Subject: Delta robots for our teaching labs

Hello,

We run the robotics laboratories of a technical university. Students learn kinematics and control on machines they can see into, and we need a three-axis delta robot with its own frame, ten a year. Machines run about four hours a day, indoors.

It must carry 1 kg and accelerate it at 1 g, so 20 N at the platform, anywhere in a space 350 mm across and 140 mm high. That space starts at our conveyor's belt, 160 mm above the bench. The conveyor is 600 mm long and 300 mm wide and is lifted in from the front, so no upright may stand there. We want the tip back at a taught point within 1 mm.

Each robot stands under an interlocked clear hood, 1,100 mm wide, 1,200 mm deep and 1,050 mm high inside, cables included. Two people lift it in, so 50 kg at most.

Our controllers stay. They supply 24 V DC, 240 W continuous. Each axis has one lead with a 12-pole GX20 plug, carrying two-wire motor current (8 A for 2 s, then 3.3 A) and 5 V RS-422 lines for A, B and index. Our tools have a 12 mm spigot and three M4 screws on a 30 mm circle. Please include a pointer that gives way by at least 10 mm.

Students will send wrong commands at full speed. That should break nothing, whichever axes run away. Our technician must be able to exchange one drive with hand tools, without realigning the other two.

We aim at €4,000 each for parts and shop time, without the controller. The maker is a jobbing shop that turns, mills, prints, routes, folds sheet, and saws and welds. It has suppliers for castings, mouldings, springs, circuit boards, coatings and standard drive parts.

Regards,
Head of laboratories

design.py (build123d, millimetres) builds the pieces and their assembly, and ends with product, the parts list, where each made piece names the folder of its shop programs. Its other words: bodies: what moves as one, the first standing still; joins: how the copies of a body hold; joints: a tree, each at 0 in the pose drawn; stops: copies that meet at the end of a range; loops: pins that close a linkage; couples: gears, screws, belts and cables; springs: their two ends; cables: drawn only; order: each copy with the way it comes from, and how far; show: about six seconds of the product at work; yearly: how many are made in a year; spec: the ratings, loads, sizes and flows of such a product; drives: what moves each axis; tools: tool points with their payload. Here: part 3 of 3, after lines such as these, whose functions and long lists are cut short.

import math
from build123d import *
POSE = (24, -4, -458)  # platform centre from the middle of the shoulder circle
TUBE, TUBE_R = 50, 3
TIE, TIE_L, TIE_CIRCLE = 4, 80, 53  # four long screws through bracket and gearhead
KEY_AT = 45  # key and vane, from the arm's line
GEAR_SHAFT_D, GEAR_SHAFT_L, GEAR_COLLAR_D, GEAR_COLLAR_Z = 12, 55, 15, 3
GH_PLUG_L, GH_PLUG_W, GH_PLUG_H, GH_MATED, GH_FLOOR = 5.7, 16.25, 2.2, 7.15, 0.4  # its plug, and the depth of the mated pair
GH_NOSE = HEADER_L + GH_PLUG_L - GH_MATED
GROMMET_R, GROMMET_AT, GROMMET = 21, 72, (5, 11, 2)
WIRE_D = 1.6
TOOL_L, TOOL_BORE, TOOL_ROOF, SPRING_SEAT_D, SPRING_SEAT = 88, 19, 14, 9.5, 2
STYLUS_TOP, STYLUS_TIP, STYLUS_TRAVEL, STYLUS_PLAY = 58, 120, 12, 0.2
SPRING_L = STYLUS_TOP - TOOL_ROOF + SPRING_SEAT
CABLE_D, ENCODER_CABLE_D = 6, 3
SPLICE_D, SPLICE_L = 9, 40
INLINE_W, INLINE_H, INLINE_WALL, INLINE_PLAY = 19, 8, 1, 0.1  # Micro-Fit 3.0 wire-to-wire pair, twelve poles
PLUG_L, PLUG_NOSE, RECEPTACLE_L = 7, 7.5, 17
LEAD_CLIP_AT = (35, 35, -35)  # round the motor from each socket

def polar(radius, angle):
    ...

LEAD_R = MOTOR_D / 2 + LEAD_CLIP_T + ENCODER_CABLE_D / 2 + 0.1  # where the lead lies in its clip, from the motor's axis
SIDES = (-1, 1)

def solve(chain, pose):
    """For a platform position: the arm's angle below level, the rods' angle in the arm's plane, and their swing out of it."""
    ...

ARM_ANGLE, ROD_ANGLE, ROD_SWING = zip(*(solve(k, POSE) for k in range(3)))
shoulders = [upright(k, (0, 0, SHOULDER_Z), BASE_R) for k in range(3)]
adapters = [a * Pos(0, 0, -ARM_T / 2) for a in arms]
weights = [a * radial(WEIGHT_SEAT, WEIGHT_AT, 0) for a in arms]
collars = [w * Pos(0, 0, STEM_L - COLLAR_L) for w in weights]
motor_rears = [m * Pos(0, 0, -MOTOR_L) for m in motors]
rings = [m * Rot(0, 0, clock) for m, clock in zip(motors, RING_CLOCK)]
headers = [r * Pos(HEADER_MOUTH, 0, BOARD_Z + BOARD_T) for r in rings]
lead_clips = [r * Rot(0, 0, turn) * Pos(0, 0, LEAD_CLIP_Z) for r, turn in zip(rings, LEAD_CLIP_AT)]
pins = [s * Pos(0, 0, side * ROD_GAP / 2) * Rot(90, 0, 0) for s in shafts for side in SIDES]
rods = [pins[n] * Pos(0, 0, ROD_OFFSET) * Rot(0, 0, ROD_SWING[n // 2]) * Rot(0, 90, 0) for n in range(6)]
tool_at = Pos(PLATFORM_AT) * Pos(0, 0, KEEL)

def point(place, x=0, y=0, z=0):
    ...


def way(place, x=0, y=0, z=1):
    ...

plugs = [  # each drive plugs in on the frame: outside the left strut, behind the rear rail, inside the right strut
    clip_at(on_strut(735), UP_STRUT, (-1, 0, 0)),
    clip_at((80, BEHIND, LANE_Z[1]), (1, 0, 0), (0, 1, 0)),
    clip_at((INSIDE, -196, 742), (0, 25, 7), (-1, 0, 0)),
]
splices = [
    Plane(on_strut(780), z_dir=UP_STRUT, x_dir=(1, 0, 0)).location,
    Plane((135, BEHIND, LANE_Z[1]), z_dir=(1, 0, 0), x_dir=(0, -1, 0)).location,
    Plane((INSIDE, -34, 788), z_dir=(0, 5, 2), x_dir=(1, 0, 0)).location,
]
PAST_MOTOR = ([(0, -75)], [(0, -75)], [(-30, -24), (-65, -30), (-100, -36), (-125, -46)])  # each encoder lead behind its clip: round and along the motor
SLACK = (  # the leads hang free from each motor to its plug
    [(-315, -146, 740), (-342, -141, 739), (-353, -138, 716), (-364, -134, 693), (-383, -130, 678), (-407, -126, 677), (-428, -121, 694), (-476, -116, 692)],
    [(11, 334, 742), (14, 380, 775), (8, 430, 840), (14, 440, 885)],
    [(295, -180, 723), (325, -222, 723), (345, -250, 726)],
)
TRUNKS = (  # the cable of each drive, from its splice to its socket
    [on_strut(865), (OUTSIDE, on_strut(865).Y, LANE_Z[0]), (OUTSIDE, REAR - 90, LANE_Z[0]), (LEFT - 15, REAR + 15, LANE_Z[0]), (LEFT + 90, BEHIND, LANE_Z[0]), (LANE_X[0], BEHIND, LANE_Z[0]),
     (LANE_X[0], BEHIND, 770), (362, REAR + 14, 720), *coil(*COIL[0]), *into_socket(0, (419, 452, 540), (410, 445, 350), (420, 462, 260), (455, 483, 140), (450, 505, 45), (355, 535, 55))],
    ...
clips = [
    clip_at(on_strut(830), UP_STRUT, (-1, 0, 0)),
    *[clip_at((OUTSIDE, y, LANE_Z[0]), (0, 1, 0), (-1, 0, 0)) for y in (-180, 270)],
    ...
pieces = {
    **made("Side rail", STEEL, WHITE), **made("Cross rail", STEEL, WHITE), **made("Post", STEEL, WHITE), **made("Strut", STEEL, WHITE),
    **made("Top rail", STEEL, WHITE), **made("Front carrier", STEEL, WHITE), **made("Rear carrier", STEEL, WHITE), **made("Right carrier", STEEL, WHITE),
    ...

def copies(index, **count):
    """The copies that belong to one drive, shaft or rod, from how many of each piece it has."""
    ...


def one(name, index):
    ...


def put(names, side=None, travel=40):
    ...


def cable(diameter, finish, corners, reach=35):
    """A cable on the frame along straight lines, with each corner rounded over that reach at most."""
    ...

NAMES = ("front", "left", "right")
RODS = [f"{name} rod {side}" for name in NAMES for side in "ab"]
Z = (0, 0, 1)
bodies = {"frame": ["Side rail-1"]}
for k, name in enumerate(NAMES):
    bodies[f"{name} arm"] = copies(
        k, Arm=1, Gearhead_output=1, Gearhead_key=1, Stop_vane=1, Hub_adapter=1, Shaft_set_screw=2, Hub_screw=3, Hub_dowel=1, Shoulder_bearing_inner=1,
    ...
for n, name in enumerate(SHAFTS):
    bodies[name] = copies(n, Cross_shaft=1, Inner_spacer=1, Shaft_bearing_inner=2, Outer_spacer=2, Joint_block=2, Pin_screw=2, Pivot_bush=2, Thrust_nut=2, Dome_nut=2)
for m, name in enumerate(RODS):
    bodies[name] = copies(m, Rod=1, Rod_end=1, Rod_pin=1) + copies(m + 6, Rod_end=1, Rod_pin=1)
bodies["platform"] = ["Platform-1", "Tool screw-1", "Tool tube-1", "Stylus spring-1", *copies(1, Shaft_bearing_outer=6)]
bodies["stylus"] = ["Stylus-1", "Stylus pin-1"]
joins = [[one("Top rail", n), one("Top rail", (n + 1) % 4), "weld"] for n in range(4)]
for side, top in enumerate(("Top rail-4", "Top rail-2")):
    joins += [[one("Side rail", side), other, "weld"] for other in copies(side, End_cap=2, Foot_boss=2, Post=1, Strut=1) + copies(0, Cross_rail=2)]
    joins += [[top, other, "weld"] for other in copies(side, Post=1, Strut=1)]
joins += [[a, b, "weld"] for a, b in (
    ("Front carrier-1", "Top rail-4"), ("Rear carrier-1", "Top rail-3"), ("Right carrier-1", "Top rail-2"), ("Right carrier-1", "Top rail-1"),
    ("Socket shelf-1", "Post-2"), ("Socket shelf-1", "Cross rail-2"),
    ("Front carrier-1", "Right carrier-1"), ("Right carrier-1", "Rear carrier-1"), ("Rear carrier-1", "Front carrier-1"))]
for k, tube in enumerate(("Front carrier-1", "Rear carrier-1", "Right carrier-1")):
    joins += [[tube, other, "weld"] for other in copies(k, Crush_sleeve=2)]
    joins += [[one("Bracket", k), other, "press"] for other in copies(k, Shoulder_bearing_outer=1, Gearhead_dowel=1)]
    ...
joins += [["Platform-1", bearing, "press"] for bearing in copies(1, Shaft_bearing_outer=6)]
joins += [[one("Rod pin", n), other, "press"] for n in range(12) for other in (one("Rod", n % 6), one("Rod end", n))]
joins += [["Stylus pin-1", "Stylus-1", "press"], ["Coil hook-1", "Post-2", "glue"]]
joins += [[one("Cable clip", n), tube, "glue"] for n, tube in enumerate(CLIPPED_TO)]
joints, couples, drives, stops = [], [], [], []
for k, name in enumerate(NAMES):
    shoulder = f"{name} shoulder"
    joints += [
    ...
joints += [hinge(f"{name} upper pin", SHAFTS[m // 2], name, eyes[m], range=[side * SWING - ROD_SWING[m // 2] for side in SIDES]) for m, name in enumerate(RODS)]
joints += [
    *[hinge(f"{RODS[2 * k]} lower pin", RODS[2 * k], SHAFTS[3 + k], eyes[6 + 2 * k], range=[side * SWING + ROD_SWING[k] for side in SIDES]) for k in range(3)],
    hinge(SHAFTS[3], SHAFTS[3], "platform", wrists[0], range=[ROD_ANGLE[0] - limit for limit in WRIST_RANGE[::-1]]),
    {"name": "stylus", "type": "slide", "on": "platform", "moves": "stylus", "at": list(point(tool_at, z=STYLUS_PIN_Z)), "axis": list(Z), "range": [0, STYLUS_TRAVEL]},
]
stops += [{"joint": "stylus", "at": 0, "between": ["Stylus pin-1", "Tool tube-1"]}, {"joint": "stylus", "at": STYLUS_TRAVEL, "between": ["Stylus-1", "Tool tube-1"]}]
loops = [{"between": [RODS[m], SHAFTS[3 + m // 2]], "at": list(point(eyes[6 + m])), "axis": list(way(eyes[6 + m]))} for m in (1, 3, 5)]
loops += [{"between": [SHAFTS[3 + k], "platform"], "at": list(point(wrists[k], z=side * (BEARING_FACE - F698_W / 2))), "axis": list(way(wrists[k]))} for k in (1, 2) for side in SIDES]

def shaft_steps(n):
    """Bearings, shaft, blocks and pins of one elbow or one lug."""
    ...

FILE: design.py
def drive_steps(k):
    along = way(shoulders[k])
    motor = copies(k, Motor_can=1, Motor_end_bell=1, Motor_tie_bolt=2, Motor_grommet=1, Motor_magnet=2, Motor_brush=2, Motor_choke=2, Motor_capacitor=2, Motor_bearing=2, Motor_rotor=1)
    gearhead = copies(k, Gearhead_housing=1, Gearhead_back_plate=1, Gearhead_bearing=2, Gearhead_output=1, Gearhead_key=1, Gearhead_carrier=1, Output_planet=3, First_planet=3)
    return [
        {"group": f"board {k + 1}", "steps": [put(one("Encoder board", k)), put(one("Encoder socket", k), along)]},
        # For the pinion's press the motor stands on its shaft's rear stub, so no force passes its bearings or end bell
        {"group": f"motor {k + 1}", "steps": [
            put(motor), put(one("Encoder magnet", k), along), put(one("Gearhead pinion", k), along), put(one("Motor ring", k), along),
            put(copies(k, Motor_screw=4), along), put(copies(k, Board_spacer=2), along), put(f"@board {k + 1}", along), put(copies(k, Board_screw=2), along)]},
        {"group": f"arm {k + 1}", "steps": [
            put(one("Arm", k)), put(one("Hub dowel", k), -along), *shaft_steps(k), put(one("Hub adapter", k), -along), put(copies(k, Hub_screw=3), -along, 80),
            put(one("Weight stem", k), way(weights[k])), put(one("Stem lock screw", k), along), put(one("Weight collar", k), way(weights[k])),
            put(one("Collar set screw", k), way(collars[k], 1, 0, 0))]},
        {"group": f"gearhead {k + 1}", "steps": [put(gearhead), put(one("Stop vane", k), along, GEAR_SHAFT_L)]},
        {"group": f"drive {k + 1}", "steps": [
            put(one("Bracket", k)), put(copies(k, Shoulder_bearing_outer=1, Shoulder_bearing_inner=1), along), put(one("Gearhead dowel", k), -along),
            put(copies(k, Stop_buffer=2), -along), put(f"@gearhead {k + 1}", -along, GEAR_SHAFT_L + 10), put(f"@motor {k + 1}", -along), put(copies(k, Tie_screw=4), along, TIE_L + 20),
            put(f"@arm {k + 1}", along, 60), put(copies(k, Shaft_set_screw=2), way(adapters[k], *polar(1, KEY_AT), 0))]},
        put(f"@drive {k + 1}", (0, 0, -1), 200), put(copies(k, Bracket_bolt=2), Z, 60),
        put(one("Encoder plug", k), way(headers[k], 1, 0, 0), 10), put(one("Lead clip", k), way(lead_clips[k], 1, 0, 0), 10),
    ]


def rod_group(m):
    along, across = way(rods[m]), way(rods[m], 0, 1, 0)
    return {"group": RODS[m], "steps": [put(one("Rod", m)), put(one("Rod end", m), -along), put(one("Rod end", m + 6), along), put([one("Rod pin", m), one("Rod pin", m + 6)], across)]}


def nut_steps(n):
    return [put(copies(n, Thrust_nut=2), way(pins[2 * n]), 15), put(copies(n, Dome_nut=2), way(pins[2 * n]), 15)]


def hang_rods(k):
    return [rod_group(2 * k), rod_group(2 * k + 1), put([f"@{RODS[2 * k]}"], way(pins[2 * k]), 20), put([f"@{RODS[2 * k + 1]}"], way(pins[2 * k]), 20), *nut_steps(k)]


order = [
    put(copies(0, Side_rail=2)), put(copies(0, Cross_rail=2), Z, 80),
    put(["End cap-1", "End cap-3"], (0, -1, 0)), put(["End cap-2", "End cap-4"], (0, 1, 0)), put(copies(0, Foot_boss=4), (0, 0, -1), 20),
    put(copies(0, Post=2), Z), put(copies(0, Strut=2), Z),
    {"group": "top", "steps": [
        put("Top rail-1"), put("Top rail-2", (1, 0, 0), 80), put("Top rail-3", (0, 1, 0), 80), put("Top rail-4", (-1, 0, 0), 80),
        put("Right carrier-1", Z, 80), put("Front carrier-1", Z, 80), put("Rear carrier-1", Z, 80), put(copies(0, Crush_sleeve=6), Z, 50)]},
    put("@top", Z, 80), put("Socket shelf-1", (0, 1, 0)),
    *[step for n in range(4) for step in ({"group": f"foot {n + 1}", "steps": [put(one("Foot", n)), put(one("Foot nut", n), Z)]}, put(f"@foot {n + 1}", (0, 0, -1), 25))],
    *[step for k in range(3) for step in drive_steps(k)],
    {"group": "tool", "steps": [put("Tool tube-1"), put("Stylus spring-1", (0, 0, -1), TOOL_L), put("Stylus-1", (0, 0, -1), TOOL_L), put("Stylus pin-1", (1, 0, 0))]},
    {"group": "platform", "steps": [put("Platform-1"), *shaft_steps(3), *shaft_steps(4), *shaft_steps(5), put("@tool", (0, 0, -1)), put("Tool screw-1", Z, 60)]},
    *hang_rods(0), put("@platform", -way(pins[0]), 20), *nut_steps(3), *hang_rods(1), *nut_steps(4), *hang_rods(2), *nut_steps(5),
    {"put": copies(0, Socket=3), "path": [[0, 0, -15], [0, TUBE, 0]]}, put(copies(0, Socket_nut=3), Z, 20),
    *[put(one("Cable clip", n), way(c), 20) for n, c in enumerate(clips)], put("Coil hook-1", (0, 1, 0)),
    *[put(one("Splice", k), way(s), 20) for k, s in enumerate(splices)],
    *[step for k, p in enumerate(plugs) for step in (put(one("Drive receptacle", k), way(p), 20), put(one("Drive plug", k), way(p, -1, 0, 0), 12))],
]


def go(x, y, z, seconds):
    return {"move": {f"{name} shoulder": solve(k, (x, y, z))[0] - ARM_ANGLE[k] for k, name in enumerate(NAMES)}, "seconds": seconds}


PROBED = ((140, -100), (-170, -40), (40, 165))
show = [
    go(0, 0, -240, 0.8),
    *[go(x, y, z, seconds) for x, y in PROBED for z, seconds in ((-380, 0.6), (-470, 0.35), (-380, 0.35))],
    go(0, 0, -570, 0.7), go(*POSE, 0.6),
]

# ---------------------------------------------------------------- electrics
# The controller stands in a box of its own; its three leads plug into the sockets on the shelf.
# Rail 24 V, 25 A: fused supply in the controller, through the stop relay, to three H-bridges. Each gives 8 A for 2 s at most and then folds back
#   to the motor's rated 3.3 A; a slow 4 A fuse in each motor's line backs that up.
# Rail 5 V, 0.5 A: from the controller's logic supply to the three encoder boards, 40 mA each; it stays on at a stop.
# Brush noise: inside each motor a 4.7 uH choke, rated for the 8 A, lies in series with each brush, and 2.2 nF go from each brush to the can.
#   The red and black leads are twisted as far as the drive plug, and run in the cable's shield from there.
# Stop button: latching, on the controller. It drops the relay, as do a loss of power, a blown fuse, a lost encoder signal and 2 degrees of following error:
#   the bridges are cut, and the relay's break contacts short each motor, on the motor's side of its fuse.
#   There is no holding brake, limit switch or fan. On the shorted motors the platform sinks at up to 260 mm/s, with 1 kg at up to 450 mm/s, onto the work
#   or until the arms lie on the lower buffers, with the tip 20 mm over the table. An unplugged drive is not damped, so the controller parks the arms
#   on those buffers before it switches off, and plugs are pulled only then.
# Encoders: MA732 with its filter at 370 Hz, which lags 0.01 mm at 1 g. 4096 counts and one index a motor turn, steps of 0.012 mm at the elbow,
#   on RS-422 pairs with RC-terminated receivers. Each is set once in the built drive, with an SPI adapter plugged into J1 in place of the lead
#   (poles 9 to 12, which the lead leaves empty): its side-shaft trim while the motor turns slowly, which leaves about 1 degree of the motor or 0.15 mm,
#   and then its index, half a motor turn from where the vane touches the upper buffer.
# Homing, at each start: the three arms rise together at 20 deg/s under position control, limited to the rated 3.8 N m. 1 kg asks 3.0 N m at most on the way
#   from anywhere in the working room, so only a buffer stalls an arm, and gives 1.3 degrees. When all three stand, they come down to the first index.
#   The indexes lie 14.4 degrees of arm apart; unless each comes 7 to 10 degrees after its stall, the controller stops. Their angles are measured once, with the gauge.
# Nothing on the robot is over 24 V. It has no guard: the counterweights pass 5 mm under the carriers, and there and at the tool 8 A push with up to 450 N,
#   so hands stay out of the frame while the relay is on.
# Each drive has one shielded cable, 2 x 0.75 mm2 with four twisted pairs of 0.08 mm2 in a screen of their own, from its GX20 socket
#   (front Socket-2, left Socket-1, right Socket-3) to its drive receptacle. The shields end on the socket's shell, which bonds the frame to the controller's earth.
#   Poles 1 + 2 and 3 + 4, in pairs for 10 A: the bridge's outputs, through the drive plug to the motor's red and black leads.
#   Poles 5 to 12: 5 V and ground, A, B and Z with their inverses, through the drive plug and the screened encoder lead to poles 1 to 8 of J1,
#   the encoder socket. In the drive plug the lead's screen shares the ground's pole.
cables = []
for k in range(3):
    leaving = motor_rears[k] * Rot(0, 0, GROMMET_AT) * Pos(GROMMET_R, 0, -GROMMET[2])
    plug = plugs[k] * Pos(0, 0, INLINE_H / 2)
    leads = []
    for side, colour in zip(SIDES, ("red plastic", "black plastic")):
        hanging = [Vector(p) + Vector(1, 0, 1) * 1.6 * side * (-1) ** (n // 3) for n, p in enumerate(SLACK[k])]
        leads.append((WIRE_D, colour, [point(leaving, 0, 2 * side), point(leaving, 0, 2 * side, -18), *hanging], (5 + 1.5 * side, 1.5 * side), (side, 1.4)))
    back = headers[k] * Pos(GH_PLUG_L - GH_NOSE, 0, GH_FLOOR + GH_PLUG_H / 2)
    start = [point(back), point(back, 18), point(rings[k] * Rot(0, 0, 0.4 * LEAD_CLIP_AT[k]), 50, 0, -4)]
    beside = [point(lead_clips[k], LEAD_R, 0, z) for z in (20, 0, -14)]
    beside += [point(lead_clips[k] * Rot(0, 0, turn), LEAD_R + 2, 0, z) for turn, z in PAST_MOTOR[k]]
    hanging = [Vector(p) + Vector(-3, 4, -2) for p in SLACK[k][(0, 0, 1)[k]:]]
    leads.append((ENCODER_CABLE_D, "black plastic", [*start, *beside, *hanging], (-3, 0), (0, -1.2)))
    for diameter, colour, run, in_plug, in_splice in leads:
        cables.append(cable(diameter, colour, [*run, point(plug, -PLUG_L - 35, *in_plug), point(plug, -PLUG_L, *in_plug)]))
        cables.append(cable(diameter, colour, [
            point(plug, RECEPTACLE_L, *in_plug), point(plug, RECEPTACLE_L + 10, *in_plug), point(splices[k], *in_splice, -10), point(splices[k], *in_splice, SPLICE_L / 2)]))
    cables.append(cable(CABLE_D, "#85878c plastic", [point(splices[k], z=SPLICE_L / 2), *TRUNKS[k]]))

product = {
    "name": "Parallix LKF-2040 delta robot",
    "yearly": 10,
    "pieces": pieces,
    "bodies": bodies,
    "joins": joins,
    "joints": joints,
    "loops": loops,
    "couples": couples,
    "stops": stops,
    "springs": [{"copy": "Stylus spring-1", "from": ["stylus", list(point(tool_at, z=-STYLUS_TOP))], "to": ["platform", list(point(tool_at, z=SPRING_L - STYLUS_TOP))]}],
    "drives": drives,
    "tools": [{"on": "Platform-1", "at": list(point(tool_at)), "payload_kg": 1}],
    "cables": cables,
    "order": order,
    "show": show,
    "spec": {
        "grams": 40000,
        "volts": 24,
        "watts": 240,
        "loads": [{"on": "Platform-1", "newtons": 20, "way": [0, 0, -1]}],  # the payload, speeding up at 1 g
    },
}
